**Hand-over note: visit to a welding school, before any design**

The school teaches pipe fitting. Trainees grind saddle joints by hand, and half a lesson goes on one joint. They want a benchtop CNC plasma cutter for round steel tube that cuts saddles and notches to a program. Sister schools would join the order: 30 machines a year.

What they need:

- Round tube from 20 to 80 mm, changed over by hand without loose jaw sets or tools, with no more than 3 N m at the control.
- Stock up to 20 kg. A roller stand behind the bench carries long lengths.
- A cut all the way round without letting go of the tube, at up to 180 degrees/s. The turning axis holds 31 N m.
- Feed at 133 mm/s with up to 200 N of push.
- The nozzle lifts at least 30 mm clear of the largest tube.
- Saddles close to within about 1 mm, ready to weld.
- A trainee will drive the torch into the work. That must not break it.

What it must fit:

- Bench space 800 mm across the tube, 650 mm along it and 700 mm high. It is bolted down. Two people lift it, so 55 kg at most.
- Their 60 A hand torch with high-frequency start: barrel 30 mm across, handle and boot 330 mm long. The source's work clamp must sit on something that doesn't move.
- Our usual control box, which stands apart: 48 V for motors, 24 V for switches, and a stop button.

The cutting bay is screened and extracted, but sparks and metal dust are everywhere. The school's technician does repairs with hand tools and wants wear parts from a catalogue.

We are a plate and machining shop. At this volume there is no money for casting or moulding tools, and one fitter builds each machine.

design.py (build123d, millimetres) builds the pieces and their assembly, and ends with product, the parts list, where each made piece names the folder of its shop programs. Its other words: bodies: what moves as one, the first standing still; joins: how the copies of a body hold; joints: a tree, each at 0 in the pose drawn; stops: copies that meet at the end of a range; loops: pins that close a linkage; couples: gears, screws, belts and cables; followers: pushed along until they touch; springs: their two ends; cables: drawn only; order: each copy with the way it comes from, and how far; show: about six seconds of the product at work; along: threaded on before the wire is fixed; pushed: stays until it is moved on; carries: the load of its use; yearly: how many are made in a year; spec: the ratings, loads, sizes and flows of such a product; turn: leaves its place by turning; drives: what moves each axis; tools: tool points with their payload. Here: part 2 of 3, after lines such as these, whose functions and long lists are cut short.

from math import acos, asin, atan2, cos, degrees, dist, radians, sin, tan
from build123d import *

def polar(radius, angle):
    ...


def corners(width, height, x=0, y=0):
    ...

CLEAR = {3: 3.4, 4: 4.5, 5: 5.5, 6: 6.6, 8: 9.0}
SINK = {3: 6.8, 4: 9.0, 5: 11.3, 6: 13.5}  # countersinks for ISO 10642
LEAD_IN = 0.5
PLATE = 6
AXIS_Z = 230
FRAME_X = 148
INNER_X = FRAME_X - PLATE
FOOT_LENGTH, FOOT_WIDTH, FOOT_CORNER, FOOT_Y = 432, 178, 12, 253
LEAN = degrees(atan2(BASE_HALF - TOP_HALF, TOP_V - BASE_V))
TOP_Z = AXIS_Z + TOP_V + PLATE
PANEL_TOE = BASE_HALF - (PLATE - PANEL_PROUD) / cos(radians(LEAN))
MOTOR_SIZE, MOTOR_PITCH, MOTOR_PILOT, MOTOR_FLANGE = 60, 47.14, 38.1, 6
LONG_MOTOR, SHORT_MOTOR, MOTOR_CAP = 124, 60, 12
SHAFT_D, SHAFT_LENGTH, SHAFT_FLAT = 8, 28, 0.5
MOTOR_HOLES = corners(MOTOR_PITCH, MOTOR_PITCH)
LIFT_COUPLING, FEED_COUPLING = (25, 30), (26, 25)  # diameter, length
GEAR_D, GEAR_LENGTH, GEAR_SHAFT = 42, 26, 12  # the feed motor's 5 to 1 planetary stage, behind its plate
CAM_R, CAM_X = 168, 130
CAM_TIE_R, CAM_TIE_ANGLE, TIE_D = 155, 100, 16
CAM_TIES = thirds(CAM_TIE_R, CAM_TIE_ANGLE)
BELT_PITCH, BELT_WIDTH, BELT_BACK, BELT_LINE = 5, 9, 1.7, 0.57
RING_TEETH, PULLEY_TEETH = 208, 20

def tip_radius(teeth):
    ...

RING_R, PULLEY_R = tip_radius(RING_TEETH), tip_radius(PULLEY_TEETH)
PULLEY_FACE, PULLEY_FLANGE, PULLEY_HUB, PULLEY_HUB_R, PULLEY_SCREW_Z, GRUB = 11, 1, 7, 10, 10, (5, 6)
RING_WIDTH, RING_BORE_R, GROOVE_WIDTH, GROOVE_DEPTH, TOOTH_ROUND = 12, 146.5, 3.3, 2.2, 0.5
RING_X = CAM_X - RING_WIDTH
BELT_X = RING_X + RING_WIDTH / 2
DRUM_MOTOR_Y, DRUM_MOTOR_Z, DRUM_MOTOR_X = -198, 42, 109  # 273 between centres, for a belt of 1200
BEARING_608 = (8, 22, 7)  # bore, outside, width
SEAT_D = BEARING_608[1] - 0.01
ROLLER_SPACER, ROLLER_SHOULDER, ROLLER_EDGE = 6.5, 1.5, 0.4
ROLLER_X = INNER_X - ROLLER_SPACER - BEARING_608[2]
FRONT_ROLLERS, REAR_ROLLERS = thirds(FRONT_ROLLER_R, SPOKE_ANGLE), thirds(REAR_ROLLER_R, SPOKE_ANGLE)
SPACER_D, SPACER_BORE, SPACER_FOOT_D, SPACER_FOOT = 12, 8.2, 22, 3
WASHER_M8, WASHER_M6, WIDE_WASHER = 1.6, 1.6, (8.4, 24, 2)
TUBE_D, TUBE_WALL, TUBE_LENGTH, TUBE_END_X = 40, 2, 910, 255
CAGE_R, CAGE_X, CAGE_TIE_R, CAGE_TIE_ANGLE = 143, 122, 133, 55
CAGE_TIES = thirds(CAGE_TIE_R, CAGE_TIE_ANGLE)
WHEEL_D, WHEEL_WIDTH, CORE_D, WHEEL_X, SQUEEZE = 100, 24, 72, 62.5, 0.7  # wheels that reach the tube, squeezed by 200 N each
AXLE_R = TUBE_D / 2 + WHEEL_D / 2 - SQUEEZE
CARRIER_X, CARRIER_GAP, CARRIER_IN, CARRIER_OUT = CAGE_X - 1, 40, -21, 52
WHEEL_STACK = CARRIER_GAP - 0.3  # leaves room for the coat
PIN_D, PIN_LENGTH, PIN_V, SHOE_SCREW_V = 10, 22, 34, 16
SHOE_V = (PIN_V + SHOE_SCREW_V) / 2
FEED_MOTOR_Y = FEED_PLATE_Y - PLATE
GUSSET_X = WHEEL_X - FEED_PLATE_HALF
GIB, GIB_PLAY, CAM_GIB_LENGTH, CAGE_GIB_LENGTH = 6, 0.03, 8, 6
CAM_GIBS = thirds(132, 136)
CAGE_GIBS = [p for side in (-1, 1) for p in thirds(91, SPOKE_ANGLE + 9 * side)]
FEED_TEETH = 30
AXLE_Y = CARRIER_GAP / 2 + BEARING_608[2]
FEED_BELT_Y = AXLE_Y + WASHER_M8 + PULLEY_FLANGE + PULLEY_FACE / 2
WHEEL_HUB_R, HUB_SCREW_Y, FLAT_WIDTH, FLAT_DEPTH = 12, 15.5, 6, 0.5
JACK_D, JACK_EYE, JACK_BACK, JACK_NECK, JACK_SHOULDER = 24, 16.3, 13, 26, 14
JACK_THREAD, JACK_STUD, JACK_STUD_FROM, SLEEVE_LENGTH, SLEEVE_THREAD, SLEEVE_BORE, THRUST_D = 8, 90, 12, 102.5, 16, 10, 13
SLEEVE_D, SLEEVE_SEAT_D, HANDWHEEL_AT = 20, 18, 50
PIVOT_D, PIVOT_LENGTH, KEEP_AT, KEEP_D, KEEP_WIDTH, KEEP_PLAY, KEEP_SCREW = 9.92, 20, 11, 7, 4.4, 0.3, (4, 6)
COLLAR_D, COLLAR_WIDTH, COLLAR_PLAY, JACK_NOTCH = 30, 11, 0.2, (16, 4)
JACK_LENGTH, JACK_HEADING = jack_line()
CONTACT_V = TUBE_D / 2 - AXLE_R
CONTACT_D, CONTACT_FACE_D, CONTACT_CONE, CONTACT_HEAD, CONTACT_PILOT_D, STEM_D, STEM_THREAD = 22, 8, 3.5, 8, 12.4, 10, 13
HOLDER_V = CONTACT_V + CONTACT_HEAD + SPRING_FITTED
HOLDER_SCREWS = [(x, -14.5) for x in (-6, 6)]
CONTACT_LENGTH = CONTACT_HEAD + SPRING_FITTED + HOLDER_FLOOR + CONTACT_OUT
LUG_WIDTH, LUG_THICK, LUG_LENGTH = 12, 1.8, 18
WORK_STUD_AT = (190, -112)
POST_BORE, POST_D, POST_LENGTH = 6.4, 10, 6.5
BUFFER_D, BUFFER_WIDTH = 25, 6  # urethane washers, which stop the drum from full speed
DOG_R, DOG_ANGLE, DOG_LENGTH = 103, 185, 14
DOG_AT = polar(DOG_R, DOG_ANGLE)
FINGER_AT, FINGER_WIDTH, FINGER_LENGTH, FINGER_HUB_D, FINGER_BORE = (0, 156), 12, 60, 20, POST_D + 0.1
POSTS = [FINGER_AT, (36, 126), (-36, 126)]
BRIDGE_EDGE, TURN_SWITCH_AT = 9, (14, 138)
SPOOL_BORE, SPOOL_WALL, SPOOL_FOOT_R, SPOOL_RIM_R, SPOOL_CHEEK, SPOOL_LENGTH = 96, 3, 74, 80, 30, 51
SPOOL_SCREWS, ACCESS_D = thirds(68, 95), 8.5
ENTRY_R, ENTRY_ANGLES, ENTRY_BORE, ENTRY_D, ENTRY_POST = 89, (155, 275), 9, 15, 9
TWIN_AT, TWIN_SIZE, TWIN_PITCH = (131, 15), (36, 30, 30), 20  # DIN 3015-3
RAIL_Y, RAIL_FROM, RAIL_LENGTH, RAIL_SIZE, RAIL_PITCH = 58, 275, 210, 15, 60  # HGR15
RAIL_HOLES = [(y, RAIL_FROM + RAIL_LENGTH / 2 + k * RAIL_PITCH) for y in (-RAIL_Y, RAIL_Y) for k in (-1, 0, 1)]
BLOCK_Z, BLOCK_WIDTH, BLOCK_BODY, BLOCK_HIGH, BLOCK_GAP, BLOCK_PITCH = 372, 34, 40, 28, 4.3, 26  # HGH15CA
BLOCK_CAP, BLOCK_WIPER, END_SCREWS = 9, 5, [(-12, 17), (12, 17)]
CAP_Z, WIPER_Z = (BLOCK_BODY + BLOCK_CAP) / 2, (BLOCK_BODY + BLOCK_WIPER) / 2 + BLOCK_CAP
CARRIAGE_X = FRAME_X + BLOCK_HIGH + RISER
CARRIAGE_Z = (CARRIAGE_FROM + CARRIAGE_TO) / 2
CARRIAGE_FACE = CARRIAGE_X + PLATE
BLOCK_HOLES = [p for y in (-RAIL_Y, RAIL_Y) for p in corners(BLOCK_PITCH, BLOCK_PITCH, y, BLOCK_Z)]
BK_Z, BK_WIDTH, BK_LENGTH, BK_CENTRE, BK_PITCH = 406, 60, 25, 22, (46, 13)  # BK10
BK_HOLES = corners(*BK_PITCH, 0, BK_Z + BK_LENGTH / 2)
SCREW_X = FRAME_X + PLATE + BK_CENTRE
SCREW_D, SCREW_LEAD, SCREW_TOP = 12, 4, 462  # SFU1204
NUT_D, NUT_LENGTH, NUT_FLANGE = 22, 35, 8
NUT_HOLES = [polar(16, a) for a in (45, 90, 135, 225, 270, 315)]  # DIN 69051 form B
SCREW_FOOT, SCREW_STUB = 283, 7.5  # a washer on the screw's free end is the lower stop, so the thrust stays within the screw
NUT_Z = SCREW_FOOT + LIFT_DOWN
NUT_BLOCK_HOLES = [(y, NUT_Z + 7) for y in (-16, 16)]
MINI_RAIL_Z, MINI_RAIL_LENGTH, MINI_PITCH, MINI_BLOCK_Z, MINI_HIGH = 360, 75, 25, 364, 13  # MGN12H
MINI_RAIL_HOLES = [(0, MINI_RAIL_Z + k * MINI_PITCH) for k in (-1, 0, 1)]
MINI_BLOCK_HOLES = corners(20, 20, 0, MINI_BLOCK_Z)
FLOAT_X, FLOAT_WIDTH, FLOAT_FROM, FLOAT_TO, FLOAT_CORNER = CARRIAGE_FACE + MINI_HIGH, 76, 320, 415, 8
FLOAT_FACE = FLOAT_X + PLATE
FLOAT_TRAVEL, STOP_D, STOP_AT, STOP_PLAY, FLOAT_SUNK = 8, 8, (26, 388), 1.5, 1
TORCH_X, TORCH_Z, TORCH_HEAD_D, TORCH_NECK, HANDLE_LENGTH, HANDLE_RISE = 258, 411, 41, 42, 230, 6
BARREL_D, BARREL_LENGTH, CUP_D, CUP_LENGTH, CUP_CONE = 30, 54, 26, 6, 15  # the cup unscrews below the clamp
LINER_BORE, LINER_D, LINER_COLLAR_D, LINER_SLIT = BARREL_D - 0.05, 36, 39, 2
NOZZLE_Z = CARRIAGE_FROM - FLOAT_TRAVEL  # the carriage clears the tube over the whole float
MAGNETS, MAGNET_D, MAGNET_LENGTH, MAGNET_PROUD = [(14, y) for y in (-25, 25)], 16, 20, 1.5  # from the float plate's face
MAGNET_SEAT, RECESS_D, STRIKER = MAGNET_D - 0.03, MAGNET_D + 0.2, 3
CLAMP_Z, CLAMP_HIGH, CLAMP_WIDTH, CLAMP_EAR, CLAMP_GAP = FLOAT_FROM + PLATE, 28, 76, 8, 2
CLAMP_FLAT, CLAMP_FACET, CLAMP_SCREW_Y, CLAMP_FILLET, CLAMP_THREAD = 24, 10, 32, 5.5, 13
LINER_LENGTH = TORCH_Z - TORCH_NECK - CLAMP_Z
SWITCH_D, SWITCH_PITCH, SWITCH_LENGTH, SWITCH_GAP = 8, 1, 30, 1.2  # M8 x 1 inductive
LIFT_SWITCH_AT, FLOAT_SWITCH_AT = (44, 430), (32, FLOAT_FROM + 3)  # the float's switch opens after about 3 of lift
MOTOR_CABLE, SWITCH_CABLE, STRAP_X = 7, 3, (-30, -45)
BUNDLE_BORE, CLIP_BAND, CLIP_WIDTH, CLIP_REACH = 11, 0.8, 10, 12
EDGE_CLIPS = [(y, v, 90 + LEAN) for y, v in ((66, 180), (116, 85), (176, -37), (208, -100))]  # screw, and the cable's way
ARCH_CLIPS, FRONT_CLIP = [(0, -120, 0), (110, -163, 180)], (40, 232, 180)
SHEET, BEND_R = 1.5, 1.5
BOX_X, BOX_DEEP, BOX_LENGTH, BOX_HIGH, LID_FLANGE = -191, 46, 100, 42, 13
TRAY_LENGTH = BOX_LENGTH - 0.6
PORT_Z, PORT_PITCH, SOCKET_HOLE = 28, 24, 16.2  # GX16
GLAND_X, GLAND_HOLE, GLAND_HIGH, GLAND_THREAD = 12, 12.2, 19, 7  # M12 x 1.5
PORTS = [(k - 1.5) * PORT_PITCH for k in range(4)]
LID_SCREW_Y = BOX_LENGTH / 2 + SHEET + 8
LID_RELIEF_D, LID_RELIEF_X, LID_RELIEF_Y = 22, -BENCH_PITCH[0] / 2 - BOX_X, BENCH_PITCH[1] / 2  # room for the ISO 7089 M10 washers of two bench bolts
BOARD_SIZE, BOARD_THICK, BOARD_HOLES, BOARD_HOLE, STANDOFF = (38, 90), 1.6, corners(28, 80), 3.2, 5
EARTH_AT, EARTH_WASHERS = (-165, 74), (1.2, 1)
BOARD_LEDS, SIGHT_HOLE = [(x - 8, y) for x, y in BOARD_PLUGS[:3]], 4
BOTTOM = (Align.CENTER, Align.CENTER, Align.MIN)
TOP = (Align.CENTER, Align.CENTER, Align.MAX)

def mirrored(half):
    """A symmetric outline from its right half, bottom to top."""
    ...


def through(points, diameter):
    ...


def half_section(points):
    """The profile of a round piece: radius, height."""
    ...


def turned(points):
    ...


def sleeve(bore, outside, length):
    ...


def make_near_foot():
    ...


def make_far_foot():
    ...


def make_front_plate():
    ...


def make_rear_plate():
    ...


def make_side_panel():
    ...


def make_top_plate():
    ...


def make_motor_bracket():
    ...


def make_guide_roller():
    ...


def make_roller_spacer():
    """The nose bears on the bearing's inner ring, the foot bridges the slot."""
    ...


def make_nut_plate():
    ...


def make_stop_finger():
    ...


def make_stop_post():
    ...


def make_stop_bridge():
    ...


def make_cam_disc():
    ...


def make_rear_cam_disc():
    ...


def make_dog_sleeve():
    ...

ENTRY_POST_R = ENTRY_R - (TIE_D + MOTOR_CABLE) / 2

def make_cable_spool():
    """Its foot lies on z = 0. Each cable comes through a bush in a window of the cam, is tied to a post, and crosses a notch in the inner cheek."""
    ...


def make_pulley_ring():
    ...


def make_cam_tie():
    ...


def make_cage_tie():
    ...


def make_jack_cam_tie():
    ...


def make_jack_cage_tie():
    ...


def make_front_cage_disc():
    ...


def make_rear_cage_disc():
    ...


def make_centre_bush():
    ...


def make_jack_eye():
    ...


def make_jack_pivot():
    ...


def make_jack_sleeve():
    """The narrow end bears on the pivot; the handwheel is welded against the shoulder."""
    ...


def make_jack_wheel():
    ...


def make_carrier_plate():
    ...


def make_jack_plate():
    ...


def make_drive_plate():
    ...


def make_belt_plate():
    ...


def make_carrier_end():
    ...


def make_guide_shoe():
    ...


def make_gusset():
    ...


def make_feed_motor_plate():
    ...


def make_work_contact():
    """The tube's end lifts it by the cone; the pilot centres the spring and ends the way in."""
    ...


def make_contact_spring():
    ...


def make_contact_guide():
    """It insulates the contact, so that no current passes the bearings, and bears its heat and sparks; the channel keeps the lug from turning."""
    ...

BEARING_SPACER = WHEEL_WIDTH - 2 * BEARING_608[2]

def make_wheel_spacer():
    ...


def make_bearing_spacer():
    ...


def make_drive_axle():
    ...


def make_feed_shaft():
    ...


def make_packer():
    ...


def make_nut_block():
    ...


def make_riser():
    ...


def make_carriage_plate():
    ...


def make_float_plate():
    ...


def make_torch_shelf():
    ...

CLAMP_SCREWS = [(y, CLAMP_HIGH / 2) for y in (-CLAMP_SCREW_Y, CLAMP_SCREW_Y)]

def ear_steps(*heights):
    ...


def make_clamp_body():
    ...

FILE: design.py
def make_torch_sleeve():
    """A slit, insulating liner between the clamp and the torch's barrel; its collar sets the torch's height."""
    bore, r, collar = LINER_BORE / 2, LINER_D / 2, LINER_COLLAR_D / 2
    with BuildPart() as part:
        outside = [(r - LEAD_IN, 0), (r, LEAD_IN), (r, CLAMP_HIGH), (collar, CLAMP_HIGH), (collar, LINER_LENGTH)]
        revolve(half_section([(bore, 0), *outside, (bore + LEAD_IN, LINER_LENGTH), (bore, LINER_LENGTH - LEAD_IN)]), Axis.Z)
        Box(LINER_SLIT, LINER_COLLAR_D, LINER_LENGTH, align=(Align.CENTER, Align.MIN, Align.MIN), mode=Mode.SUBTRACT)
    return part.part


def make_clamp_cap():
    split, ear = CLAMP_GAP / 2, CLAMP_GAP / 2 + CLAMP_EAR
    side = [(split, CLAMP_WIDTH / 2), (ear, CLAMP_WIDTH / 2), (ear, CLAMP_FACET + CLAMP_FLAT - ear), (CLAMP_FLAT, CLAMP_FACET)]
    with BuildPart() as part:
        with BuildSketch() as cap:
            Polygon(*[(x, -y) for x, y in side], *reversed(side), align=None)
            fillet([v for v in cap.vertices() if abs(v.X - ear) < 0.01 and abs(v.Y) < CLAMP_WIDTH / 2 - 1], CLAMP_FILLET)
            Circle(LINER_D / 2, mode=Mode.SUBTRACT)
        extrude(amount=CLAMP_HIGH)
        ear_steps(0, CLAMP_HIGH)
        through([Pos(ear, y, z) * Rot(0, 90, 0) for y, z in CLAMP_SCREWS], CLEAR[5])
    return part.part


# ---------------------------------------------------------------- junction box


def bent_section(plane, outside, inside):
    """A sheet's section between two polylines: each corner gets the bend radius on its hollow side."""
    with BuildSketch(plane) as section:
        Polygon(*outside, *reversed(inside), align=None)
        for before, a, b, after in zip(outside, outside[1:], inside[1:], outside[2:]):
            left = (a[0] - before[0]) * (after[1] - a[1]) > (a[1] - before[1]) * (after[0] - a[0])
            for corner, radius in zip((b, a) if left else (a, b), (BEND_R, BEND_R + SHEET)):
                fillet(section.vertices().sort_by_distance(corner)[0], radius)
    return section.sketch


def make_box_tray():
    a, b = BOX_DEEP / 2, BOX_DEEP / 2 - SHEET
    with BuildPart() as part:
        outside = [(-a, BOX_HIGH), (-a, 0), (a, 0), (a, BOX_HIGH)]
        inside = [(-b, BOX_HIGH), (-b, SHEET), (b, SHEET), (b, BOX_HIGH)]
        extrude(bent_section(Plane.XZ, outside, inside), TRAY_LENGTH / 2, both=True)
        through(BOARD_HOLES, CLEAR[3])
        with Locations(*[Pos(-a, y, PORT_Z) * Rot(0, 90, 0) for y in PORTS]):
            Hole(SOCKET_HOLE / 2, 2 * SHEET)
    return part.part


LID_UNDER = BOX_HIGH + 0.6


def make_box_lid():
    a, b, end = BOX_LENGTH / 2 + SHEET, BOX_LENGTH / 2, BOX_LENGTH / 2 + SHEET + LID_FLANGE
    with BuildPart() as part:
        outside = mirrored([(end, SHEET), (a, SHEET), (a, LID_UNDER + SHEET)])
        inside = mirrored([(end, 0), (b, 0), (b, LID_UNDER)])
        extrude(bent_section(Plane.YZ, outside, inside), BOX_DEEP / 2, both=True)
        through([(0, -LID_SCREW_Y), (0, LID_SCREW_Y)], CLEAR[4])
        through([(LID_RELIEF_X, -LID_RELIEF_Y), (LID_RELIEF_X, LID_RELIEF_Y)], LID_RELIEF_D)
        through(BOARD_LEDS, SIGHT_HOLE)
        through([(GLAND_X, y) for y in PORTS], GLAND_HOLE)
    return part.part


def make_sensor_board():
    with BuildPart() as part:
        with BuildSketch():
            Rectangle(*BOARD_SIZE)
        extrude(amount=BOARD_THICK)
        through(BOARD_HOLES, BOARD_HOLE)
    return part.part


# ---------------------------------------------------------------- standard parts

CAP_HEAD = {3: (5.5, 2.5), 4: (7, 3), 5: (8.5, 4), 6: (10, 5), 8: (13, 6)}  # head diameter, key
BUTTON_HEAD = {3: (5.7, 1.65, 2), 4: (7.6, 2.2, 2.5), 5: (9.5, 2.75, 3), 6: (10.5, 3.3, 4), 8: (14, 4.4, 5)}  # diameter, height, key
SUNK_HEAD = {3: (6.72, 2), 4: (8.96, 2.5), 5: (11.2, 3), 6: (13.44, 4)}  # diameter, key


def screw(size, length, head, key, key_depth):
    top, tip = head[-1][1], min(0.12 * size, 0.6)
    with BuildPart() as part:
        revolve(half_section([(0, -length), (size / 2 - tip, -length), (size / 2, tip - length), *head, (0, top)]), Axis.Z)
        with BuildSketch(Plane.XY.offset(top)):
            RegularPolygon(key / 2, 6, major_radius=False)
        extrude(amount=-key_depth, mode=Mode.SUBTRACT)
    return part.part


def cap_screw(size, length):  # ISO 4762
    d, key = CAP_HEAD[size]
    return screw(size, length, [(size / 2, 0), (d / 2, 0), (d / 2, 0.9 * size), (d / 2 - 0.1 * size, size)], key, 0.55 * size)


def button_screw(size, length):  # ISO 7380
    d, high, key = BUTTON_HEAD[size]
    return screw(size, length, [(size / 2, 0), (d / 2, 0), (d / 2, 0.15 * high), (0.45 * d, 0.45 * high), (0.62 * key, high)], key, 0.6 * high)


def sunk_screw(size, length):  # ISO 10642
    d, key = SUNK_HEAD[size]
    return screw(size, length, [(size / 2, (size - d) / 2), (d / 2, 0)], key, 0.4 * size)


def set_screw(size, length):  # ISO 4026
    return screw(size, length, [(size / 2, 0)], size / 2, size / 2)


GIB_TIP = 1.5


def gib_screw(length):
    with BuildPart() as part:
        add(set_screw(GIB, length - GIB_TIP))
        with Locations((0, 0, -length)):
            Cylinder(GIB / 3, GIB_TIP, align=BOTTOM)
    return part.part


def hex_nut(size, flats, high, collar=0):
    with BuildPart() as part:
        with BuildSketch():
            RegularPolygon(flats / 2, 6, major_radius=False)
        extrude(amount=high)
        if collar:
            Cylinder(0.45 * flats, high + collar, align=BOTTOM)
        Hole(size / 2)
    return part.part


def dowel(diameter, length):  # ISO 2338
    with BuildPart() as part:
        Cylinder(diameter / 2, length, align=BOTTOM)
        chamfer(part.edges().filter_by(GeomType.CIRCLE), diameter / 10)
    return part.part


def inner_ring(bore, outside, width):
    return sleeve(bore, bore + 0.32 * (outside - bore), width)


def outer_ring(bore, outside, width):
    seal, land, r, edge = (bore + 0.32 * (outside - bore)) / 2 + 0.02, outside / 2 - 1.5, outside / 2, 0.3
    low = [(seal, edge), (land, edge), (land, 0), (r - edge, 0), (r, edge)]
    return turned([*low, *[(a, width - z) for a, z in reversed(low)]])


MOTOR_NOTCH, SHAFT_INSIDE = 11.4, 20


def motor_outline(size):
    with BuildSketch() as section:
        Rectangle(size, size)
        with Locations(*corners(MOTOR_SIZE, MOTOR_SIZE)):
            RectangleRounded(2 * MOTOR_NOTCH, 2 * MOTOR_NOTCH, 5, mode=Mode.SUBTRACT)
        chamfer([v for v in section.vertices() if max(abs(v.X), abs(v.Y)) > size / 2 - 0.01], 1)
    return section.sketch


def motor_body(length, nose_d, nose, shaft_from):
    """Flange and stack, the mounting face at z = 0."""
    with BuildPart() as part:
        with BuildSketch():
            RectangleRounded(MOTOR_SIZE, MOTOR_SIZE, 4)
        extrude(amount=-MOTOR_FLANGE)
        extrude(motor_outline(MOTOR_SIZE), -MOTOR_CAP)
        extrude(motor_outline(MOTOR_SIZE - 1), MOTOR_CAP - length)
        Cylinder(nose_d / 2, nose, align=BOTTOM)
        through(MOTOR_HOLES, 5.2)
        with Locations((0, 0, shaft_from)):
            Hole(SHAFT_D / 2 + 0.03, SHAFT_INSIDE)
    return part.part


def make_long_motor():
    return motor_body(LONG_MOTOR, MOTOR_PILOT, 1.6, 0)


def make_gear_motor():
    return motor_body(SHORT_MOTOR, GEAR_D, GEAR_LENGTH, GEAR_LENGTH)


def make_motor_cap():
    with BuildPart() as part:
        extrude(motor_outline(MOTOR_SIZE), -MOTOR_CAP)
        chamfer(part.faces().sort_by(Axis.Z)[0].edges(), 0.6)
        with Locations((0, 0, -MOTOR_CAP)):
            Hole(6, 3)
        with Locations((0, MOTOR_SIZE / 2, -MOTOR_CAP / 2)):  # lead outlet
            Box(12, 3, 8)
    return part.part


def motor_shaft(length, flat):
    with BuildPart() as part:
        with Locations((0, 0, -SHAFT_INSIDE + 0.05)):
            Cylinder(SHAFT_D / 2, SHAFT_INSIDE + length - 0.05, align=BOTTOM)
        with Locations((0, SHAFT_D / 2, length)):
            Box(SHAFT_D, 2 * SHAFT_FLAT, flat, align=TOP, mode=Mode.SUBTRACT)
    return part.part


def coupling(diameter, length):
    """About its middle."""
    half = [(SHAFT_D / 2, length / 2), (diameter / 2, length / 2), (diameter / 2, length / 6), (diameter / 2 - 1, length / 6)]
    return turned([*[(r, -z) for r, z in half], *reversed(half)])


def timing_pulley(teeth):
    half, tip, out = PULLEY_FACE / 2, tip_radius(teeth), PULLEY_FACE / 2 + PULLEY_FLANGE
    with BuildPart() as part:
        wheel = [(tip + 2.6, -out), (tip + 2.6, -half), (tip, -half), (tip, half), (tip + 2.6, half), (tip + 2.6, out)]
        revolve(half_section([(SHAFT_D / 2, -out), *wheel, (PULLEY_HUB_R, out), (PULLEY_HUB_R, out + PULLEY_HUB), (SHAFT_D / 2, out + PULLEY_HUB)]), Axis.Z)
        with BuildSketch(Plane.XY.offset(-half)):
            with PolarLocations(tip - GROOVE_DEPTH, teeth):
                SlotOverall(2 * GROOVE_WIDTH, GROOVE_WIDTH - 0.2, align=(Align.MIN, Align.CENTER))
        extrude(amount=PULLEY_FACE, mode=Mode.SUBTRACT)
        with Locations(Pos(0, PULLEY_HUB_R, PULLEY_SCREW_Z) * Rot(-90, 0, 0)):
            Hole(GRUB[0] / 2, PULLEY_HUB_R)
    return part.part


def loop_round(wheels, grow):
    """The outline round wheels (centre, radius), anticlockwise."""
    runs = zip(wheels, wheels[1:] + wheels[:1])
    normals = [degrees(atan2(b[1] - a[1], b[0] - a[0]) - asin((rb - ra) / dist(a, b))) - 90 for (a, ra), (b, rb) in runs]
    arcs = []
    for (centre, r), on, off in zip(wheels, normals[-1:] + normals, normals):
        wrap = (off - on) % 360
        arcs.append([Vector(centre) + Vector(polar(r + grow, on + share * wrap)) for share in (0, 0.5, 1)])
    with BuildSketch() as loop:
        with BuildLine():
            for arc, following in zip(arcs, arcs[1:] + arcs[:1]):
                ThreePointArc(*arc)
                Line(arc[-1], following[0])
        make_face()
    return loop.sketch


def band(wheels, thickness, width):
    with BuildPart() as part:
        extrude(loop_round(wheels, thickness), width / 2, both=True)
        extrude(loop_round(wheels, 0), width, both=True, mode=Mode.SUBTRACT)
    return part.part


# The belts' teeth are left off
def make_belt():
    return band([((0, 0), RING_R), ((DRUM_MOTOR_Y, DRUM_MOTOR_Z - AXIS_Z), PULLEY_R)], BELT_BACK, BELT_WIDTH)


def make_feed_belt():
    return band([((x, 0), tip_radius(FEED_TEETH)) for x in (WHEEL_X, -WHEEL_X)], BELT_BACK, BELT_WIDTH)


def make_tyre():
    with BuildPart() as part:
        Cylinder(WHEEL_D / 2, WHEEL_WIDTH)
        fillet(part.edges().filter_by(GeomType.CIRCLE), 8)
        Hole(CORE_D / 2)
    return part.part


def wheel_core(hub):
    """Rim, web with six holes, and the given half of a hub."""
    rim, half = CORE_D / 2, WHEEL_WIDTH / 2
    side = [*hub, (15, 3), (rim - 4, 3), (rim - 3, half), (rim, half)]
    with BuildPart() as part:
        revolve(half_section([*[(r, -z) for r, z in side], *reversed(side)]), Axis.Z)
        through([polar(23.5, 60 * k) for k in range(6)], 14)
    return part.part


def make_wheel_core():
    seat = SEAT_D / 2
    return wheel_core([(9.5, BEARING_SPACER / 2), (seat, BEARING_SPACER / 2), (seat, WHEEL_WIDTH / 2), (14, WHEEL_WIDTH / 2)])


def make_drive_core():
    end, hub = WHEEL_STACK / 2, WHEEL_HUB_R
    with BuildPart() as part:
        add(wheel_core([(SHAFT_D / 2, end), (SPACER_D / 2, end), (SPACER_D / 2, end - 0.6), (hub, end - 0.6), (hub, WHEEL_WIDTH / 2 - 4)]))
        with Locations(Pos(0, hub, HUB_SCREW_Y) * Rot(-90, 0, 0)):
            Hole(GRUB[0] / 2, hub)
    return part.part


def make_jack_stud():
    with BuildPart() as part:
        Cylinder(JACK_THREAD / 2, JACK_STUD, align=TOP)
        chamfer(part.edges().filter_by(GeomType.CIRCLE).sort_by(Axis.Z)[0], 0.6)
    return part.part


def make_collar():
    with BuildPart() as part:
        add(sleeve(TIE_D, COLLAR_D, COLLAR_WIDTH))
        Box(COLLAR_D, 1.6, COLLAR_WIDTH, align=(Align.MIN, Align.CENTER, Align.MIN), mode=Mode.SUBTRACT)
    return part.part


def make_stop_buffer():
    with BuildPart() as part:
        add(sleeve(POST_D, BUFFER_D, BUFFER_WIDTH))
        chamfer(part.edges().filter_by(GeomType.CIRCLE).group_by(SortBy.RADIUS)[0], LEAD_IN)
    return part.part


def make_pot_magnet():
    r = MAGNET_D / 2
    return turned([(0, 0), (0, -MAGNET_LENGTH), (r - LEAD_IN, -MAGNET_LENGTH), (r, LEAD_IN - MAGNET_LENGTH), (r, -LEAD_IN), (r - LEAD_IN, 0)])


def make_striker():
    with BuildPart() as part:
        Cylinder(MAGNET_D / 2, STRIKER, align=TOP)
        CounterSinkHole(CLEAR[4] / 2, SINK[4] / 2, counter_sink_angle=90)
    return part.part


def rail_section(width, high, play=0.0):
    """A profile rail with its two ball grooves, standing on y = 0."""
    with BuildSketch() as section:
        Rectangle(width + 2 * play, high + play, align=(Align.CENTER, Align.MIN))
        with Locations((-width / 2, 0.62 * high), (width / 2, 0.62 * high)):
            RegularPolygon(0.15 * width - play, 4, mode=Mode.SUBTRACT)
    return section.sketch


def rail(width, high, length, pitch, size, counterbore, sunk):
    with BuildPart() as part:
        extrude(rail_section(width, high), length / 2, both=True)
        with Locations(*[Pos(0, high, k * pitch) * Rot(-90, 0, 0) for k in (-1, 0, 1)]):
            CounterBoreHole(CLEAR[size] / 2, counterbore / 2, sunk)
    return part.part


def runner(rail_size, width, low, high, length, corner, holes=(), size=0, depth=0, bores=0):
    with BuildPart() as part:
        with BuildSketch():
            with Locations((0, low)):
                RectangleRounded(width, high - low, corner, align=(Align.CENTER, Align.MIN))
            add(rail_section(*rail_size, play=0.04), mode=Mode.SUBTRACT)
        extrude(amount=length / 2, both=True)
        if holes:
            with Locations(*[Pos(x, high, z) * Rot(-90, 0, 0) for x, z in holes]):
                Hole(size / 2, depth)
        if bores:
            through(END_SCREWS, bores)
    return part.part


RAIL_SUNK, MINI_SUNK, MINI_RAIL, MINI_THREAD = 5.3, 4.5, (12, 8), 3.5


def make_rail():
    return rail(RAIL_SIZE, RAIL_SIZE, RAIL_LENGTH, RAIL_PITCH, 4, 7.5, RAIL_SUNK)


def make_rail_block():
    return runner((RAIL_SIZE, RAIL_SIZE), BLOCK_WIDTH, BLOCK_GAP, BLOCK_HIGH, BLOCK_BODY, 1, corners(BLOCK_PITCH, BLOCK_PITCH), 4, 5, bores=3)


def make_block_cap():
    return runner((RAIL_SIZE, RAIL_SIZE), BLOCK_WIDTH - 1, BLOCK_GAP, BLOCK_HIGH - 1, BLOCK_CAP, 2, bores=CLEAR[3])


def make_block_wiper():
    return runner((RAIL_SIZE, RAIL_SIZE), BLOCK_WIDTH - 1, BLOCK_GAP, BLOCK_HIGH - 2, BLOCK_WIPER, 4, bores=CLEAR[3])


def make_mini_rail():
    return rail(*MINI_RAIL, MINI_RAIL_LENGTH, MINI_PITCH, 3, 6, MINI_SUNK)


def make_mini_block():
    return runner(MINI_RAIL, 27, 3, MINI_HIGH, 45.4, 1, corners(20, 20), 3, MINI_THREAD)


BK_SEAT, BK_SLEEVE_D = 27.5, 16


def make_bearing_block():
    with BuildPart() as part:
        with BuildSketch():
            Polygon(*mirrored([(BK_WIDTH / 2, -BK_CENTRE), (BK_WIDTH / 2, 10.5), (17, 10.5), (17, 17)]), align=None)
        extrude(amount=BK_LENGTH)
        with Locations((0, 0, BK_LENGTH)):
            CounterBoreHole(BK_SLEEVE_D / 2 + 0.03, 11.03, 12)
        with Locations(*[Pos(y, 10.5, z - BK_Z) * Rot(-90, 0, 0) for y, z in BK_HOLES]):
            CounterBoreHole(CLEAR[6] / 2, 5.5, BK_CENTRE + 10.5 - BK_SEAT)
    return part.part


def make_bearing_sleeve():
    """The inner rings and collars of the bearing block."""
    return turned([(5, 0), (BK_SLEEVE_D / 2, 0), (BK_SLEEVE_D / 2, BK_LENGTH - 11.95), (11, BK_LENGTH - 11.95), (11, BK_LENGTH - 3), (7.5, BK_LENGTH - 3), (7.5, BK_LENGTH + 2), (5, BK_LENGTH + 2)])


LOCK_NUT_Z = BK_Z + BK_LENGTH + 2


def make_screw_lock_nut():
    with BuildPart() as part:
        Box(16, 16, 8, align=BOTTOM)
        Hole(5)
    return part.part


def make_ball_screw():
    shoulder, journal = SCREW_FOOT - BK_Z, LOCK_NUT_Z - BK_Z + 12
    foot_end = shoulder - SCREW_STUB
    return turned([(0, foot_end), (4, foot_end), (4, shoulder), (SCREW_D / 2, shoulder), (SCREW_D / 2, 0), (5, 0), (5, journal), (4, journal), (4, SCREW_TOP - BK_Z), (0, SCREW_TOP - BK_Z)])


def make_ball_nut():
    with BuildPart() as part:
        Cylinder(NUT_D / 2, NUT_LENGTH, align=BOTTOM)
        with BuildSketch(Plane.XY.offset(NUT_LENGTH - NUT_FLANGE)):
            Circle(21)
            Rectangle(30, 42, mode=Mode.INTERSECT)
        extrude(amount=NUT_FLANGE)
        Hole(SCREW_D / 2 + 0.03)
        through(NUT_HOLES, CLEAR[4])
    return part.part


# The torch is drawn about the centre of its head's dome; the handle's z runs toward the lead.
HANDLE = Plane((0, 0, 0), (1, 0, 0), (0, -cos(radians(HANDLE_RISE)), sin(radians(HANDLE_RISE))))
HANDLE_SIDE = Plane((0, 0, 0), HANDLE.z_dir, (-1, 0, 0))
GUARD = [(70, -38), (124, -41), (146, -17)]
GUARD_RIB = [(34, -17), (56, -34), (70, -38)]
TRIGGER = [(80, -38.56), (80, -44), (128, -46), (145, -27), (140, -23.55), (124, -41)]
BARREL_END = TORCH_NECK + BARREL_LENGTH


def make_torch():
    with BuildPart() as part:
        rim = TORCH_HEAD_D / 2
        with BuildSketch(Plane.XZ):
            with BuildLine():
                Polyline((0, rim), (0, -BARREL_END), (BARREL_D / 2, -BARREL_END), (BARREL_D / 2, -TORCH_NECK), (rim, -TORCH_NECK), (rim, 0))
                RadiusArc((rim, 0), (0, rim), -rim)
            make_face()
        revolve(axis=Axis.Z)
        with BuildSketch(HANDLE):
            RectangleRounded(28, 38, 11)
        extrude(amount=HANDLE_LENGTH)
        fillet(part.edges(Select.NEW), 4)
        fillet(part.faces().sort_by(Axis.Y)[0].edges(), 2)
        for outline, half in ((GUARD, 9), (GUARD_RIB, 3)):
            with BuildSketch(HANDLE_SIDE):
                Polygon((outline[0][0], 0), *outline, (outline[-1][0], 0), align=None)
            extrude(amount=half, both=True)
    return part.part


def make_torch_trigger():
    with BuildPart() as part:
        with BuildSketch(HANDLE_SIDE):
            Polygon(*TRIGGER, align=None)
        extrude(amount=7, both=True)
    return part.part


def make_torch_boot():
    return turned([(0, 0), (16, 0), (17.5, 2), (17.5, 16), (16.5, 17), (16.5, 20), (17.5, 21), (17.5, 35), (14.5, 38), (13.5, 100), (0, 100)])


def make_torch_cup():
    r = CUP_D / 2
    return turned([(0, 0), (0, -CUP_LENGTH - CUP_CONE), (6, -CUP_LENGTH - CUP_CONE), (r, -CUP_LENGTH), (r, 0)])


NOZZLE_LENGTH = TORCH_Z - BARREL_END - CUP_LENGTH - CUP_CONE - NOZZLE_Z


def make_torch_nozzle():
    return turned([(0, 0), (0, 5 - NOZZLE_LENGTH), (0.55, 5 - NOZZLE_LENGTH), (0.55, -NOZZLE_LENGTH), (2, -NOZZLE_LENGTH), (4, 5 - NOZZLE_LENGTH), (4.5, 0)])


def make_switch():
    with BuildPart() as part:
        Cylinder(SWITCH_D / 2, SWITCH_LENGTH, align=TOP)
    return part.part


def clip(bore):
    """A P-clip; its screw is at the origin, and the cable runs along x."""
    outside = bore / 2 + CLIP_BAND
    with BuildPart() as part:
        with BuildSketch(Plane.YZ):
            with Locations((CLIP_REACH, outside)):
                Circle(outside)
            with Locations((-5, 0)):
                Rectangle(CLIP_REACH + 5, 2 * CLIP_BAND, align=(Align.MIN, Align.MIN))
            with Locations((CLIP_REACH, outside)):
                Circle(bore / 2, mode=Mode.SUBTRACT)
        extrude(amount=CLIP_WIDTH / 2, both=True)
        Hole(CLEAR[4] / 2)
    return part.part


def make_cable_tie():
    """Round a cage tie or post at the origin and the cable beside it."""
    return band([((0, 0), TIE_D / 2), (((TIE_D + MOTOR_CABLE) / 2, 0), MOTOR_CABLE / 2)], 1, 4)


def panel_socket(poles):
    with BuildPart() as part:
        revolve(half_section([(0, -9), (8, -9), (8, 0), (9.5, 0), (9.5, 2), (8, 2), (8, 8), (6.3, 8), (6.3, 1), (0, 1)]), Axis.Z)
        with Locations(*[(*polar(3.4, 90 + 360 * (k + 0.5) / poles), 1) for k in range(poles)]):
            Cylinder(0.8, 6, align=BOTTOM)
        with Locations((0, 6.3, 1)):  # key
            Box(1.6, 2, 7, align=BOTTOM)
    return part.part


def make_gland():
    with BuildPart() as part:
        Cylinder(6, GLAND_THREAD, align=TOP)
        with BuildSketch():
            RegularPolygon(7.5, 6, major_radius=False)
        extrude(amount=5)
        Cylinder(7.5 - LEAD_IN, GLAND_HIGH, align=BOTTOM)
        fillet(part.faces().sort_by(Axis.Z)[-1].edges(), 2.5)
        Hole(MOTOR_CABLE / 2)
    return part.part


def make_twin_clamp():
    with BuildPart() as part:
        Box(*TWIN_SIZE, align=BOTTOM)
        Hole(CLEAR[6] / 2)
        through([Pos(s * TWIN_PITCH / 2, 0, TWIN_SIZE[2] / 2) * Rot(90, 0, 0) for s in (-1, 1)], MOTOR_CABLE)
    return part.part


def make_lug():
    """Its barrel points along x."""
    barrel = Plane.YZ.offset(LUG_LENGTH)
    with BuildPart() as part:
        with BuildSketch():
            with Locations((-LUG_WIDTH / 2, 0)):
                SlotOverall(LUG_LENGTH, LUG_WIDTH, align=(Align.MIN, Align.CENTER))
        extrude(amount=LUG_THICK)
        Hole(3.2)
        with BuildSketch(barrel):
            with Locations((0, MOTOR_CABLE / 2 + 0.2)):
                Circle(MOTOR_CABLE / 2)
        extrude(amount=-LUG_LENGTH / 2)
    return part.part


def make_standoff():
    with BuildPart() as part:
        with BuildSketch():
            RegularPolygon(2.75, 6, major_radius=False)
        extrude(amount=STANDOFF)
        Cylinder(1.5, 6, align=TOP)
        with Locations((0, 0, STANDOFF)):
            Hole(1.5, STANDOFF - 0.8)
    return part.part


def make_tube():
    """The sample workpiece."""
    return sleeve(TUBE_D - 2 * TUBE_WALL, TUBE_D, TUBE_LENGTH)


# ---------------------------------------------------------------- places

X, Y, Z = (1, 0, 0), (0, 1, 0), (0, 0, 1)
BACK, NEAR, DOWN = (-1, 0, 0), (0, -1, 0), (0, 0, -1)
OVER = Rot(180, 0, 0)


def place(origin, z_dir=Z, x_dir=X):
    return Location(Plane(origin, x_dir, z_dir))


def facing(x, point=(0, 0)):
    """On an upright face that looks forward, at a y and z."""
    return place((x, *point), X, Y)


def on_axis(x, point=(0, 0)):
    """The same, measured from the drum's axis."""
    return facing(x, (point[0], point[1] + AXIS_Z))


def upright(x, y, z):
    """For a rail and what runs on it."""
    return place((x, y, z), Z, NEAR)


def panel_slope(side):
    return (0, -side * sin(radians(LEAN)), cos(radians(LEAN)))


def panel_place(side):
    out = Vector(0, side * cos(radians(LEAN)), sin(radians(LEAN)))
    return place((0, side * PANEL_TOE, PLATE), out, Vector(panel_slope(side)).cross(out))


def behind(x, point=(0, 0)):
    """On an upright face that looks backward, measured from the drum's axis."""
    return on_axis(-x, point) * OVER


def both_ends(x, points):
    return [*[on_axis(x, p) for p in points], *[behind(x, p) for p in points]]


CARRIERS = [Pos(0, 0, AXIS_Z) * Rot(120 * k, 0, 0) * Pos(0, 0, AXLE_R) for k in range(3)]
CARRIER_ENDS = [c * place((s * (CARRIER_X - PLATE), 0, 0), (s, 0, 0), (0, s, 0)) for c in CARRIERS for s in (1, -1)]
CARRIER_SIDES = [c * place((0, y, 0), NEAR) for c in CARRIERS for y in (-CARRIER_GAP / 2, CARRIER_GAP / 2 + PLATE)]
WHEELS = [c * place((s * WHEEL_X, 0, 0), NEAR) for c in CARRIERS for s in (1, -1)]
DRIVEN, IDLERS = [w * Rot(0, 180, 0) for w in WHEELS[:2]], WHEELS[2:]
IDLER_BEARINGS = [w * Pos(0, 0, z) for w in IDLERS for z in (BEARING_SPACER / 2, -WHEEL_WIDTH / 2)]
AXLE_BEARINGS = [w * Pos(0, 0, z) for w in DRIVEN for z in (-AXLE_Y, CARRIER_GAP / 2)]
ROLLERS = [on_axis(ROLLER_X, p) for p in FRONT_ROLLERS] + [behind(ROLLER_X, p) for p in REAR_ROLLERS]
ROLLER_GRIP = FRAME_X - ROLLER_X
JACK = Pos(0, 0, AXIS_Z) * place((0, *CAM_TIES[2]), (0, *polar(1, JACK_HEADING)))
JACK_PIVOT = JACK * Pos(0, 0, JACK_LENGTH) * OVER
JACK_SLEEVE = JACK_PIVOT * Pos(0, 0, JACK_SHOULDER)
CONTACT = CARRIERS[2] * Pos(0, 0, CONTACT_V)
WORK_STUD = behind(FRAME_X, WORK_STUD_AT)
LUGS = [CONTACT * Pos(0, 0, CONTACT_LENGTH) * Rot(0, 0, 90), WORK_STUD * Rot(0, 0, -90)]
REAR_CAM = on_axis(-CAM_X - PLATE)
FINGER = on_axis(-FRAME_X - (POST_LENGTH + PLATE) / 2, FINGER_AT)
BRIDGE_X = FRAME_X + POST_LENGTH + PLATE
DRUM_MOTOR = place((DRUM_MOTOR_X, DRUM_MOTOR_Y, DRUM_MOTOR_Z), X, Z)
LIFT_MOTOR = place((SCREW_X, 0, TOP_Z), DOWN, X)
FEED_MOTOR = CARRIERS[0] * place((WHEEL_X, FEED_MOTOR_Y, 0), Y, BACK)
PULLEY = place((BELT_X, DRUM_MOTOR_Y, DRUM_MOTOR_Z), X, Y)
FEED_PULLEYS = [w * Pos(0, 0, FEED_BELT_Y) for w in DRIVEN]
HUBS = [*[w * Pos(0, 0, HUB_SCREW_Y) for w in DRIVEN], *[p * Pos(0, 0, PULLEY_SCREW_Z) for p in (*FEED_PULLEYS, PULLEY)]]
MOTOR_SCREWS = [m * Pos(x, y, -MOTOR_FLANGE) * OVER for m in (LIFT_MOTOR, FEED_MOTOR, DRUM_MOTOR) for x, y in MOTOR_HOLES]
BLOCKS = [upright(FRAME_X, y, BLOCK_Z) for y in (-RAIL_Y, RAIL_Y)]
BLOCK_ENDS = [b * Rot(0, a, 0) for b in BLOCKS for a in (0, 180)]
TORCH = Pos(TORCH_X, 0, TORCH_Z)
POLES = [Pos(FLOAT_FACE + x, y, CLAMP_Z + MAGNET_PROUD) for x, y in MAGNETS]

SWITCHES = [on_axis(-FRAME_X - POST_LENGTH, TURN_SWITCH_AT), facing(FRAME_X + BLOCK_GAP - SWITCH_GAP, LIFT_SWITCH_AT), facing(FLOAT_X - SWITCH_GAP, FLOAT_SWITCH_AT)]
SWITCH_NUTS = [behind(BRIDGE_X, TURN_SWITCH_AT), facing(INNER_X, LIFT_SWITCH_AT) * OVER, facing(CARRIAGE_FACE, FLOAT_SWITCH_AT)]
CLIPS = [on_axis(x, c[:2]) * Rot(0, 0, c[2]) * OVER for x, c in [*[(-FRAME_X, c) for c in EDGE_CLIPS + ARCH_CLIPS], (INNER_X, FRONT_CLIP)]]
TWIN_CLAMP = behind(FRAME_X, TWIN_AT)
STRAPS = [[*[on_axis(x, CAGE_TIES[k + 1]) * Rot(0, 0, 120 * k - 45) for x in STRAP_X], REAR_CAM * Rot(0, 0, angle) * Pos(ENTRY_POST_R, 0, -(SPOOL_WALL + ENTRY_POST) / 2)]
          for k, angle in enumerate(ENTRY_ANGLES)]
EARTH = Pos(EARTH_AT[0], FOOT_Y + EARTH_AT[1], PLATE)
BOX = Pos(BOX_X, FOOT_Y, PLATE)
SOCKETS = [BOX * place((-BOX_DEEP / 2, y, PORT_Z), BACK, NEAR) for y in PORTS]
GLANDS = [BOX * Pos(GLAND_X, y, LID_UNDER + SHEET) for y in PORTS]

if __name__ == "__main__":
    side_panel, cam_tie, cage_tie, centre_bush, stop_post = make_side_panel(), make_cam_tie(), make_cage_tie(), make_centre_bush(), make_stop_post()
    carrier_side, carrier_end, guide_shoe = make_carrier_plate(), make_carrier_end(), make_guide_shoe()
    guide_roller, roller_spacer, wheel_spacer, bearing_spacer = make_guide_roller(), make_roller_spacer(), make_wheel_spacer(), make_bearing_spacer()
    collar, riser, tyre, core, drive_core, feed_pulley = make_collar(), make_riser(), make_tyre(), make_wheel_core(), make_drive_core(), timing_pulley(FEED_TEETH)
    long_motor, motor_cap, long_shaft = make_long_motor(), make_motor_cap(), motor_shaft(SHAFT_LENGTH, 20)
    lift_rail, rail_block, block_cap, block_wiper = make_rail(), make_rail_block(), make_block_cap(), make_block_wiper()
    inner_608, outer_608, cable_tie, pot_magnet, striker = inner_ring(*BEARING_608), outer_ring(*BEARING_608), make_cable_tie(), make_pot_magnet(), make_striker()
    switch, bundle_clip, cable_clip, socket, gland, standoff, lug = make_switch(), clip(BUNDLE_BORE), clip(MOTOR_CABLE), panel_socket(4), make_gland(), make_standoff(), make_lug()
    thin_nut, full_nut, axle_nut, motor_nut = hex_nut(8, 13, 4), hex_nut(8, 13, 6.8), hex_nut(8, 13, 6.8, 2.4), hex_nut(5, 8, 4.7)
    socket_nut, gland_nut, stop_buffer = hex_nut(16, 19, 3), hex_nut(12, 15, 3), make_stop_buffer()
    washer_m6, washer_m8, wide_washer = sleeve(6.4, 12, WASHER_M6), sleeve(8.4, 16, WASHER_M8), sleeve(*WIDE_WASHER)
    cam_pin, grub, cam_gib, cage_gib = dowel(PIN_D, PIN_LENGTH), set_screw(*GRUB), gib_screw(CAM_GIB_LENGTH), gib_screw(CAGE_GIB_LENGTH)
    cap = {size: cap_screw(*size) for size in ((3, 8), (4, 14), (4, 16), (5, 12), (5, 20), (6, 20), (6, 30), (6, 35), (6, 40), (8, 25), (8, 30))}
    button = {size: button_screw(*size) for size in ((3, 5), (3, 20), (4, 6), (4, 8), (5, 8), (5, 20), (6, 12), (8, 65))}
    sunk = {size: sunk_screw(*size) for size in ((3, 8), (4, 10), (4, 30), (5, 12), (5, 16), (6, 16))}
    assembly = Compound(children=[
        Location((0, -FOOT_Y, 0)) * make_near_foot(),  # Near foot-1
        Location((0, FOOT_Y, 0)) * make_far_foot(),  # Far foot-1
        on_axis(INNER_X) * make_front_plate(),  # Front plate-1
        on_axis(-FRAME_X) * make_rear_plate(),  # Rear plate-1
        *[panel_place(side) * side_panel for side in (-1, 1)],  # Side panel
        Location((0, 0, TOP_Z - PLATE)) * make_top_plate(),  # Top plate-1
        facing(DRUM_MOTOR_X, (DRUM_MOTOR_Y, DRUM_MOTOR_Z)) * make_motor_bracket(),  # Motor bracket-1
        *[r * inner_608 for r in ROLLERS],  # Roller bearing inner
        *[r * outer_608 for r in ROLLERS],  # Roller bearing outer
        *[r * Pos(0, 0, -ROLLER_SHOULDER) * guide_roller for r in ROLLERS[3:]],  # Guide roller
        *[r * Pos(0, 0, BEARING_608[2]) * roller_spacer for r in ROLLERS],  # Roller spacer
        *[r * OVER * cap[8, 30] for r in ROLLERS[1:]],  # Roller bolt
        *[r * Pos(0, 0, ROLLER_GRIP) * wide_washer for r in ROLLERS[1:]],  # Roller washer
        *[r * Pos(0, 0, ROLLER_GRIP + WIDE_WASHER[2]) * full_nut for r in ROLLERS[1:]],  # Roller nut
        ROLLERS[0] * OVER * cap[8, 25],  # Short roller bolt-1
        ROLLERS[0] * Pos(0, 0, ROLLER_GRIP) * make_nut_plate(),  # Nut plate-1
        *[behind(FRAME_X, p) * stop_post for p in POSTS],  # Stop post
        *[behind(FRAME_X, p) * stop_buffer for p in POSTS[1:]],  # Stop buffer
        FINGER * make_stop_finger(),  # Stop finger-1
        on_axis(-BRIDGE_X) * make_stop_bridge(),  # Stop bridge-1
        *[behind(BRIDGE_X, p) * washer_m6 for p in POSTS],  # Post washer
        *[behind(BRIDGE_X + WASHER_M6, p) * cap[6, 20] for p in POSTS],  # Post screw
        on_axis(CAM_X) * make_cam_disc(),  # Cam disc-1
        REAR_CAM * make_rear_cam_disc(),  # Rear cam disc-1
        on_axis(RING_X) * make_pulley_ring(),  # Pulley ring-1
        *[on_axis(-CAM_X, p) * cam_tie for p in CAM_TIES[:2]],  # Cam tie
        on_axis(-CAM_X, CAM_TIES[2]) * make_jack_cam_tie(),  # Jack cam tie-1
        *[p * sunk[6, 16] for p in both_ends(CAM_X + PLATE, CAM_TIES)],  # Cam tie screw
        *[p * cam_gib for p in both_ends(CAGE_X + PLATE + GIB_PLAY + CAM_GIB_LENGTH, CAM_GIBS)],  # Cam gib
        behind(CAM_X + PLATE, DOG_AT) * make_dog_sleeve(),  # Dog sleeve-1
        behind(CAM_X + PLATE + DOG_LENGTH, DOG_AT) * cap[6, 20],  # Dog screw-1
        REAR_CAM * make_cable_spool(),  # Cable spool-1
        *[behind(CAM_X + PLATE + SPOOL_WALL, p) * button[4, 8] for p in SPOOL_SCREWS],  # Spool screw
        on_axis(CAGE_X) * make_front_cage_disc(),  # Front cage disc-1
        on_axis(-CAGE_X - PLATE) * make_rear_cage_disc(),  # Rear cage disc-1
        *[p * centre_bush for p in both_ends(CAGE_X, [(0, 0)])],  # Centre bush
        *[on_axis(-CAGE_X, p) * cage_tie for p in CAGE_TIES[1:]],  # Cage tie
        on_axis(-CAGE_X, CAGE_TIES[0]) * make_jack_cage_tie(),  # Jack cage tie-1
        *[p * sunk[6, 16] for p in both_ends(CAGE_X + PLATE, CAGE_TIES)],  # Cage tie screw
        *[p * cage_gib for p in both_ends(CARRIER_X + GIB_PLAY + CAGE_GIB_LENGTH, CAGE_GIBS)],  # Cage gib
        JACK * make_jack_eye(),  # Jack eye-1
        JACK * Pos(0, 0, JACK_STUD_FROM + JACK_STUD) * make_jack_stud(),  # Jack stud-1
        JACK * Pos(0, 0, JACK_NECK) * thin_nut,  # Jack lock nut-1
        JACK_SLEEVE * make_jack_sleeve(),  # Jack sleeve-1
        JACK_SLEEVE * Pos(0, 0, HANDWHEEL_AT) * make_jack_wheel(),  # Jack wheel-1
        JACK_SLEEVE * Pos(0, KEEP_D / 2 + KEEP_PLAY + KEEP_SCREW[1], KEEP_AT) * Rot(-90, 0, 0) * set_screw(*KEEP_SCREW),  # Keep screw-1
        JACK_PIVOT * make_jack_pivot(),  # Jack pivot-1
        *[p * collar for p in both_ends(JACK_D / 2 + COLLAR_PLAY, CAGE_TIES[:1])],  # Collar
        CARRIER_SIDES[0] * make_drive_plate(),  # Drive plate-1
        CARRIER_SIDES[1] * make_belt_plate(),  # Belt plate-1
        *[CARRIER_SIDES[k] * carrier_side for k in (2, 3, 5)],  # Carrier plate
        CARRIER_SIDES[4] * make_jack_plate(),  # Jack plate-1
        *[e * carrier_end for e in CARRIER_ENDS],  # Carrier end
        *[e * Pos(0, SHOE_V, PLATE) * Rot(0, 0, 90) * guide_shoe for e in CARRIER_ENDS],  # Guide shoe
        *[e * Pos(0, SHOE_SCREW_V, 2 * PLATE) * sunk[5, 12] for e in CARRIER_ENDS],  # Shoe screw
        *[e * Pos(0, PIN_V) * cam_pin for e in CARRIER_ENDS],  # Cam pin
        CARRIERS[0] * facing(GUSSET_X, (-CARRIER_GAP / 2 - PLATE, 0)) * make_gusset(),  # Gusset-1
        FEED_MOTOR * make_feed_motor_plate(),  # Feed motor plate-1
        CARRIERS[2] * Pos(0, 0, HOLDER_V) * make_contact_guide(),  # Contact guide-1
        *[CARRIER_SIDES[4] * Pos(x, v, PLATE) * cap[4, 16] for x, v in HOLDER_SCREWS],  # Contact guide screw
        CONTACT * make_work_contact(),  # Work contact-1
        CONTACT * Pos(0, 0, CONTACT_HEAD) * make_contact_spring(),  # Contact spring-1
        *[p * lug for p in LUGS],  # Work lug
        LUGS[0] * Pos(0, 0, LUG_THICK) * button[6, 12],  # Lug screw-1
        on_axis(-INNER_X, WORK_STUD_AT) * cap[6, 30],  # Work stud-1
        WORK_STUD * Pos(0, 0, LUG_THICK) * washer_m6,  # Work washer-1
        WORK_STUD * Pos(0, 0, LUG_THICK + WASHER_M6) * hex_nut(6, 10, 5.2),  # Work nut-1
        *[w * tyre for w in IDLERS],  # Idler tyre
        *[w * core for w in IDLERS],  # Idler core
        *[b * inner_608 for b in IDLER_BEARINGS],  # Wheel bearing inner
        *[b * outer_608 for b in IDLER_BEARINGS],  # Wheel bearing outer
        *[w * Pos(0, 0, -BEARING_SPACER / 2) * bearing_spacer for w in IDLERS],  # Bearing spacer
        *[w * Pos(0, 0, z) * wheel_spacer for w in IDLERS for z in (WHEEL_WIDTH / 2, -WHEEL_STACK / 2)],  # Wheel spacer
        *[w * Pos(0, 0, CARRIER_GAP / 2 + PLATE) * button[8, 65] for w in IDLERS],  # Axle bolt
        *[w * OVER * Pos(0, 0, CARRIER_GAP / 2 + PLATE) * axle_nut for w in IDLERS],  # Axle nut
        *[w * tyre for w in DRIVEN],  # Drive tyre
        *[w * drive_core for w in DRIVEN],  # Drive core
        DRIVEN[0] * Pos(0, 0, -AXLE_Y) * make_feed_shaft(),  # Feed shaft-1
        DRIVEN[1] * Pos(0, 0, -AXLE_Y) * make_drive_axle(),  # Drive axle-1
        *[b * inner_608 for b in AXLE_BEARINGS],  # Axle bearing inner
        *[b * outer_608 for b in AXLE_BEARINGS],  # Axle bearing outer
        *[w * Pos(0, 0, AXLE_Y) * washer_m8 for w in DRIVEN],  # Pulley washer
        *[p * feed_pulley for p in FEED_PULLEYS],  # Feed pulley
        CARRIERS[0] * place((0, FEED_BELT_Y, 0), NEAR) * make_feed_belt(),  # Feed belt-1
        *[p * Pos(0, SHAFT_D / 2 - SHAFT_FLAT + GRUB[1], 0) * Rot(-90, 0, 0) * grub for p in HUBS],  # Set screw
        FEED_MOTOR * make_gear_motor(),  # Feed motor-1
        FEED_MOTOR * Pos(0, 0, MOTOR_CAP - SHORT_MOTOR) * motor_cap,  # Feed motor cap-1
        FEED_MOTOR * Pos(0, 0, GEAR_LENGTH) * motor_shaft(GEAR_SHAFT, GEAR_SHAFT - 2),  # Feed motor shaft-1
        FEED_MOTOR * Pos(0, 0, GEAR_LENGTH + GEAR_SHAFT + 1) * coupling(*FEED_COUPLING),  # Feed coupling-1
        LIFT_MOTOR * long_motor,  # Lift motor-1
        LIFT_MOTOR * Pos(0, 0, MOTOR_CAP - LONG_MOTOR) * motor_cap,  # Lift motor cap-1
        LIFT_MOTOR * long_shaft,  # Lift motor shaft-1
        LIFT_MOTOR * Pos(0, 0, SHAFT_LENGTH + 1) * coupling(*LIFT_COUPLING),  # Coupling-1
        DRUM_MOTOR * long_motor,  # Drum motor-1
        DRUM_MOTOR * Rot(0, 0, 180) * Pos(0, 0, MOTOR_CAP - LONG_MOTOR) * motor_cap,  # Drum motor cap-1
        DRUM_MOTOR * Rot(0, 0, -90) * long_shaft,  # Drum motor shaft-1
        *[p * cap[5, 12] for p in MOTOR_SCREWS[:8]],  # Motor screw
        *[p * cap[5, 20] for p in MOTOR_SCREWS[8:]],  # Tension screw
        *[DRUM_MOTOR * Pos(x, y, PLATE) * motor_nut for x, y in MOTOR_HOLES],  # Tension nut
        PULLEY * timing_pulley(PULLEY_TEETH),  # Motor pulley-1
        on_axis(BELT_X) * make_belt(),  # Belt-1
        *[upright(FRAME_X, y, RAIL_FROM + RAIL_LENGTH / 2) * lift_rail for y in (-RAIL_Y, RAIL_Y)],  # Rail
        *[facing(FRAME_X + RAIL_SIZE - RAIL_SUNK, p) * cap[4, 14] for p in RAIL_HOLES],  # Rail screw
        *[b * rail_block for b in BLOCKS],  # Rail block
        *[e * Pos(0, 0, CAP_Z) * block_cap for e in BLOCK_ENDS],  # End cap
        *[e * Pos(0, 0, WIPER_Z) * block_wiper for e in BLOCK_ENDS],  # Wiper
        *[e * Pos(x, y, WIPER_Z + BLOCK_WIPER / 2) * button[3, 20] for e in BLOCK_ENDS for x, y in END_SCREWS],  # Wiper screw
        facing(FRAME_X, (0, BK_Z)) * make_packer(),  # Packer-1
        upright(SCREW_X, 0, BK_Z) * make_bearing_block(),  # Bearing block-1
        Location((SCREW_X, 0, BK_Z)) * make_bearing_sleeve(),  # Bearing sleeve-1
        *[facing(FRAME_X + PLATE + BK_SEAT, p) * cap[6, 40] for p in BK_HOLES],  # Bearing block screw
        Location((SCREW_X, 0, BK_Z)) * make_ball_screw(),  # Ball screw-1
        Location((SCREW_X, 0, LOCK_NUT_Z)) * make_screw_lock_nut(),  # Screw lock nut-1
        Location((SCREW_X, 0, NUT_Z)) * make_ball_nut(),  # Ball nut-1
        Location((SCREW_X, 0, NUT_Z)) * make_nut_block(),  # Nut block-1
        *[Location((SCREW_X + x, y, NUT_Z + NUT_LENGTH)) * cap[4, 16] for x, y in NUT_HOLES],  # Flange screw
        Location((SCREW_X, 0, SCREW_FOOT)) * OVER * wide_washer,  # Stop washer-1
        Location((SCREW_X, 0, SCREW_FOOT - WIDE_WASHER[2])) * OVER * thin_nut,  # Stop nut-1
        *[facing(FRAME_X + BLOCK_HIGH, (y, BLOCK_Z)) * riser for y in (-RAIL_Y, RAIL_Y)],  # Riser
        facing(CARRIAGE_X, (0, CARRIAGE_Z)) * make_carriage_plate(),  # Carriage plate-1
        *[facing(CARRIAGE_FACE, p) * sunk[4, 30] for p in BLOCK_HOLES],  # Carriage screw
        *[facing(CARRIAGE_FACE, p) * sunk[5, 16] for p in NUT_BLOCK_HOLES],  # Nut block screw
        upright(CARRIAGE_FACE, 0, MINI_RAIL_Z) * make_mini_rail(),  # Float rail-1
        *[facing(CARRIAGE_FACE + MINI_RAIL[1] - MINI_SUNK, p) * cap[3, 8] for p in MINI_RAIL_HOLES],  # Float rail screw
        upright(CARRIAGE_FACE, 0, MINI_BLOCK_Z) * make_mini_block(),  # Float block-1
        facing(CARRIAGE_X, STOP_AT) * dowel(STOP_D, 24),  # Stop pin-1
        facing(FLOAT_X, (0, FLOAT_FROM)) * make_float_plate(),  # Float plate-1
        *[facing(FLOAT_FACE - FLOAT_SUNK, p) * sunk[3, 8] for p in MINI_BLOCK_HOLES],  # Float screw
        Location((FLOAT_FACE, 0, FLOAT_FROM)) * make_torch_shelf(),  # Torch shelf-1
        Location((TORCH_X, 0, CLAMP_Z)) * make_clamp_body(),  # Clamp body-1
        Location((TORCH_X, 0, CLAMP_Z)) * make_clamp_cap(),  # Clamp cap-1
        *[facing(TORCH_X + CLAMP_GAP / 2 + CLAMP_EAR, (y, CLAMP_Z + z)) * button[5, 20] for y, z in CLAMP_SCREWS],  # Clamp screw
        *[p * pot_magnet for p in POLES],  # Pot magnet
        *[p * OVER * striker for p in POLES],  # Striker
        *[p * OVER * sunk[4, 10] for p in POLES],  # Striker screw
        Location((TORCH_X, 0, CLAMP_Z)) * make_torch_sleeve(),  # Torch sleeve-1
        TORCH * make_torch(),  # Torch-1
        TORCH * make_torch_trigger(),  # Torch trigger-1
        TORCH * Location(HANDLE.offset(HANDLE_LENGTH)) * make_torch_boot(),  # Torch boot-1
        TORCH * Pos(0, 0, -BARREL_END) * make_torch_cup(),  # Torch cup-1
        Location((TORCH_X, 0, NOZZLE_Z + NOZZLE_LENGTH)) * make_torch_nozzle(),  # Torch nozzle-1
        *[p * switch for p in SWITCHES],  # Proximity switch
        *[p * thin_nut for p in SWITCH_NUTS],  # Switch nut
        *[p * bundle_clip for p in CLIPS[:len(EDGE_CLIPS)]],  # Bundle clip
        *[p * cable_clip for p in CLIPS[len(EDGE_CLIPS):]],  # Cable clip
        *[p * Pos(0, 0, 2 * CLIP_BAND) * button[4, 6] for p in CLIPS],  # Clip screw
        *[p * cable_tie for p in STRAPS[0] + STRAPS[1]],  # Cable tie
        TWIN_CLAMP * make_twin_clamp(),  # Twin clamp-1
        TWIN_CLAMP * Pos(0, 0, TWIN_SIZE[2]) * cap[6, 35],  # Twin clamp screw-1
        BOX * make_box_tray(),  # Box tray-1
        BOX * make_box_lid(),  # Box lid-1
        *[BOX * Pos(0, y, SHEET) * button[4, 6] for y in (-LID_SCREW_Y, LID_SCREW_Y)],  # Lid screw
        *[BOX * Pos(x, y, SHEET) * standoff for x, y in BOARD_HOLES],  # Standoff
        BOX * Pos(0, 0, SHEET + STANDOFF) * make_sensor_board(),  # Sensor board-1
        *[BOX * Pos(x, y, SHEET + STANDOFF + BOARD_THICK) * button[3, 5] for x, y in BOARD_HOLES],  # Board screw
        *[p * socket for p in SOCKETS[:3]],  # Motor socket
        SOCKETS[3] * panel_socket(5),  # Switch socket-1
        *[p * Pos(0, 0, -SHEET) * OVER * socket_nut for p in SOCKETS],  # Socket nut
        *[p * gland for p in GLANDS],  # Gland
        *[p * Pos(0, 0, -SHEET) * OVER * gland_nut for p in GLANDS],  # Gland nut
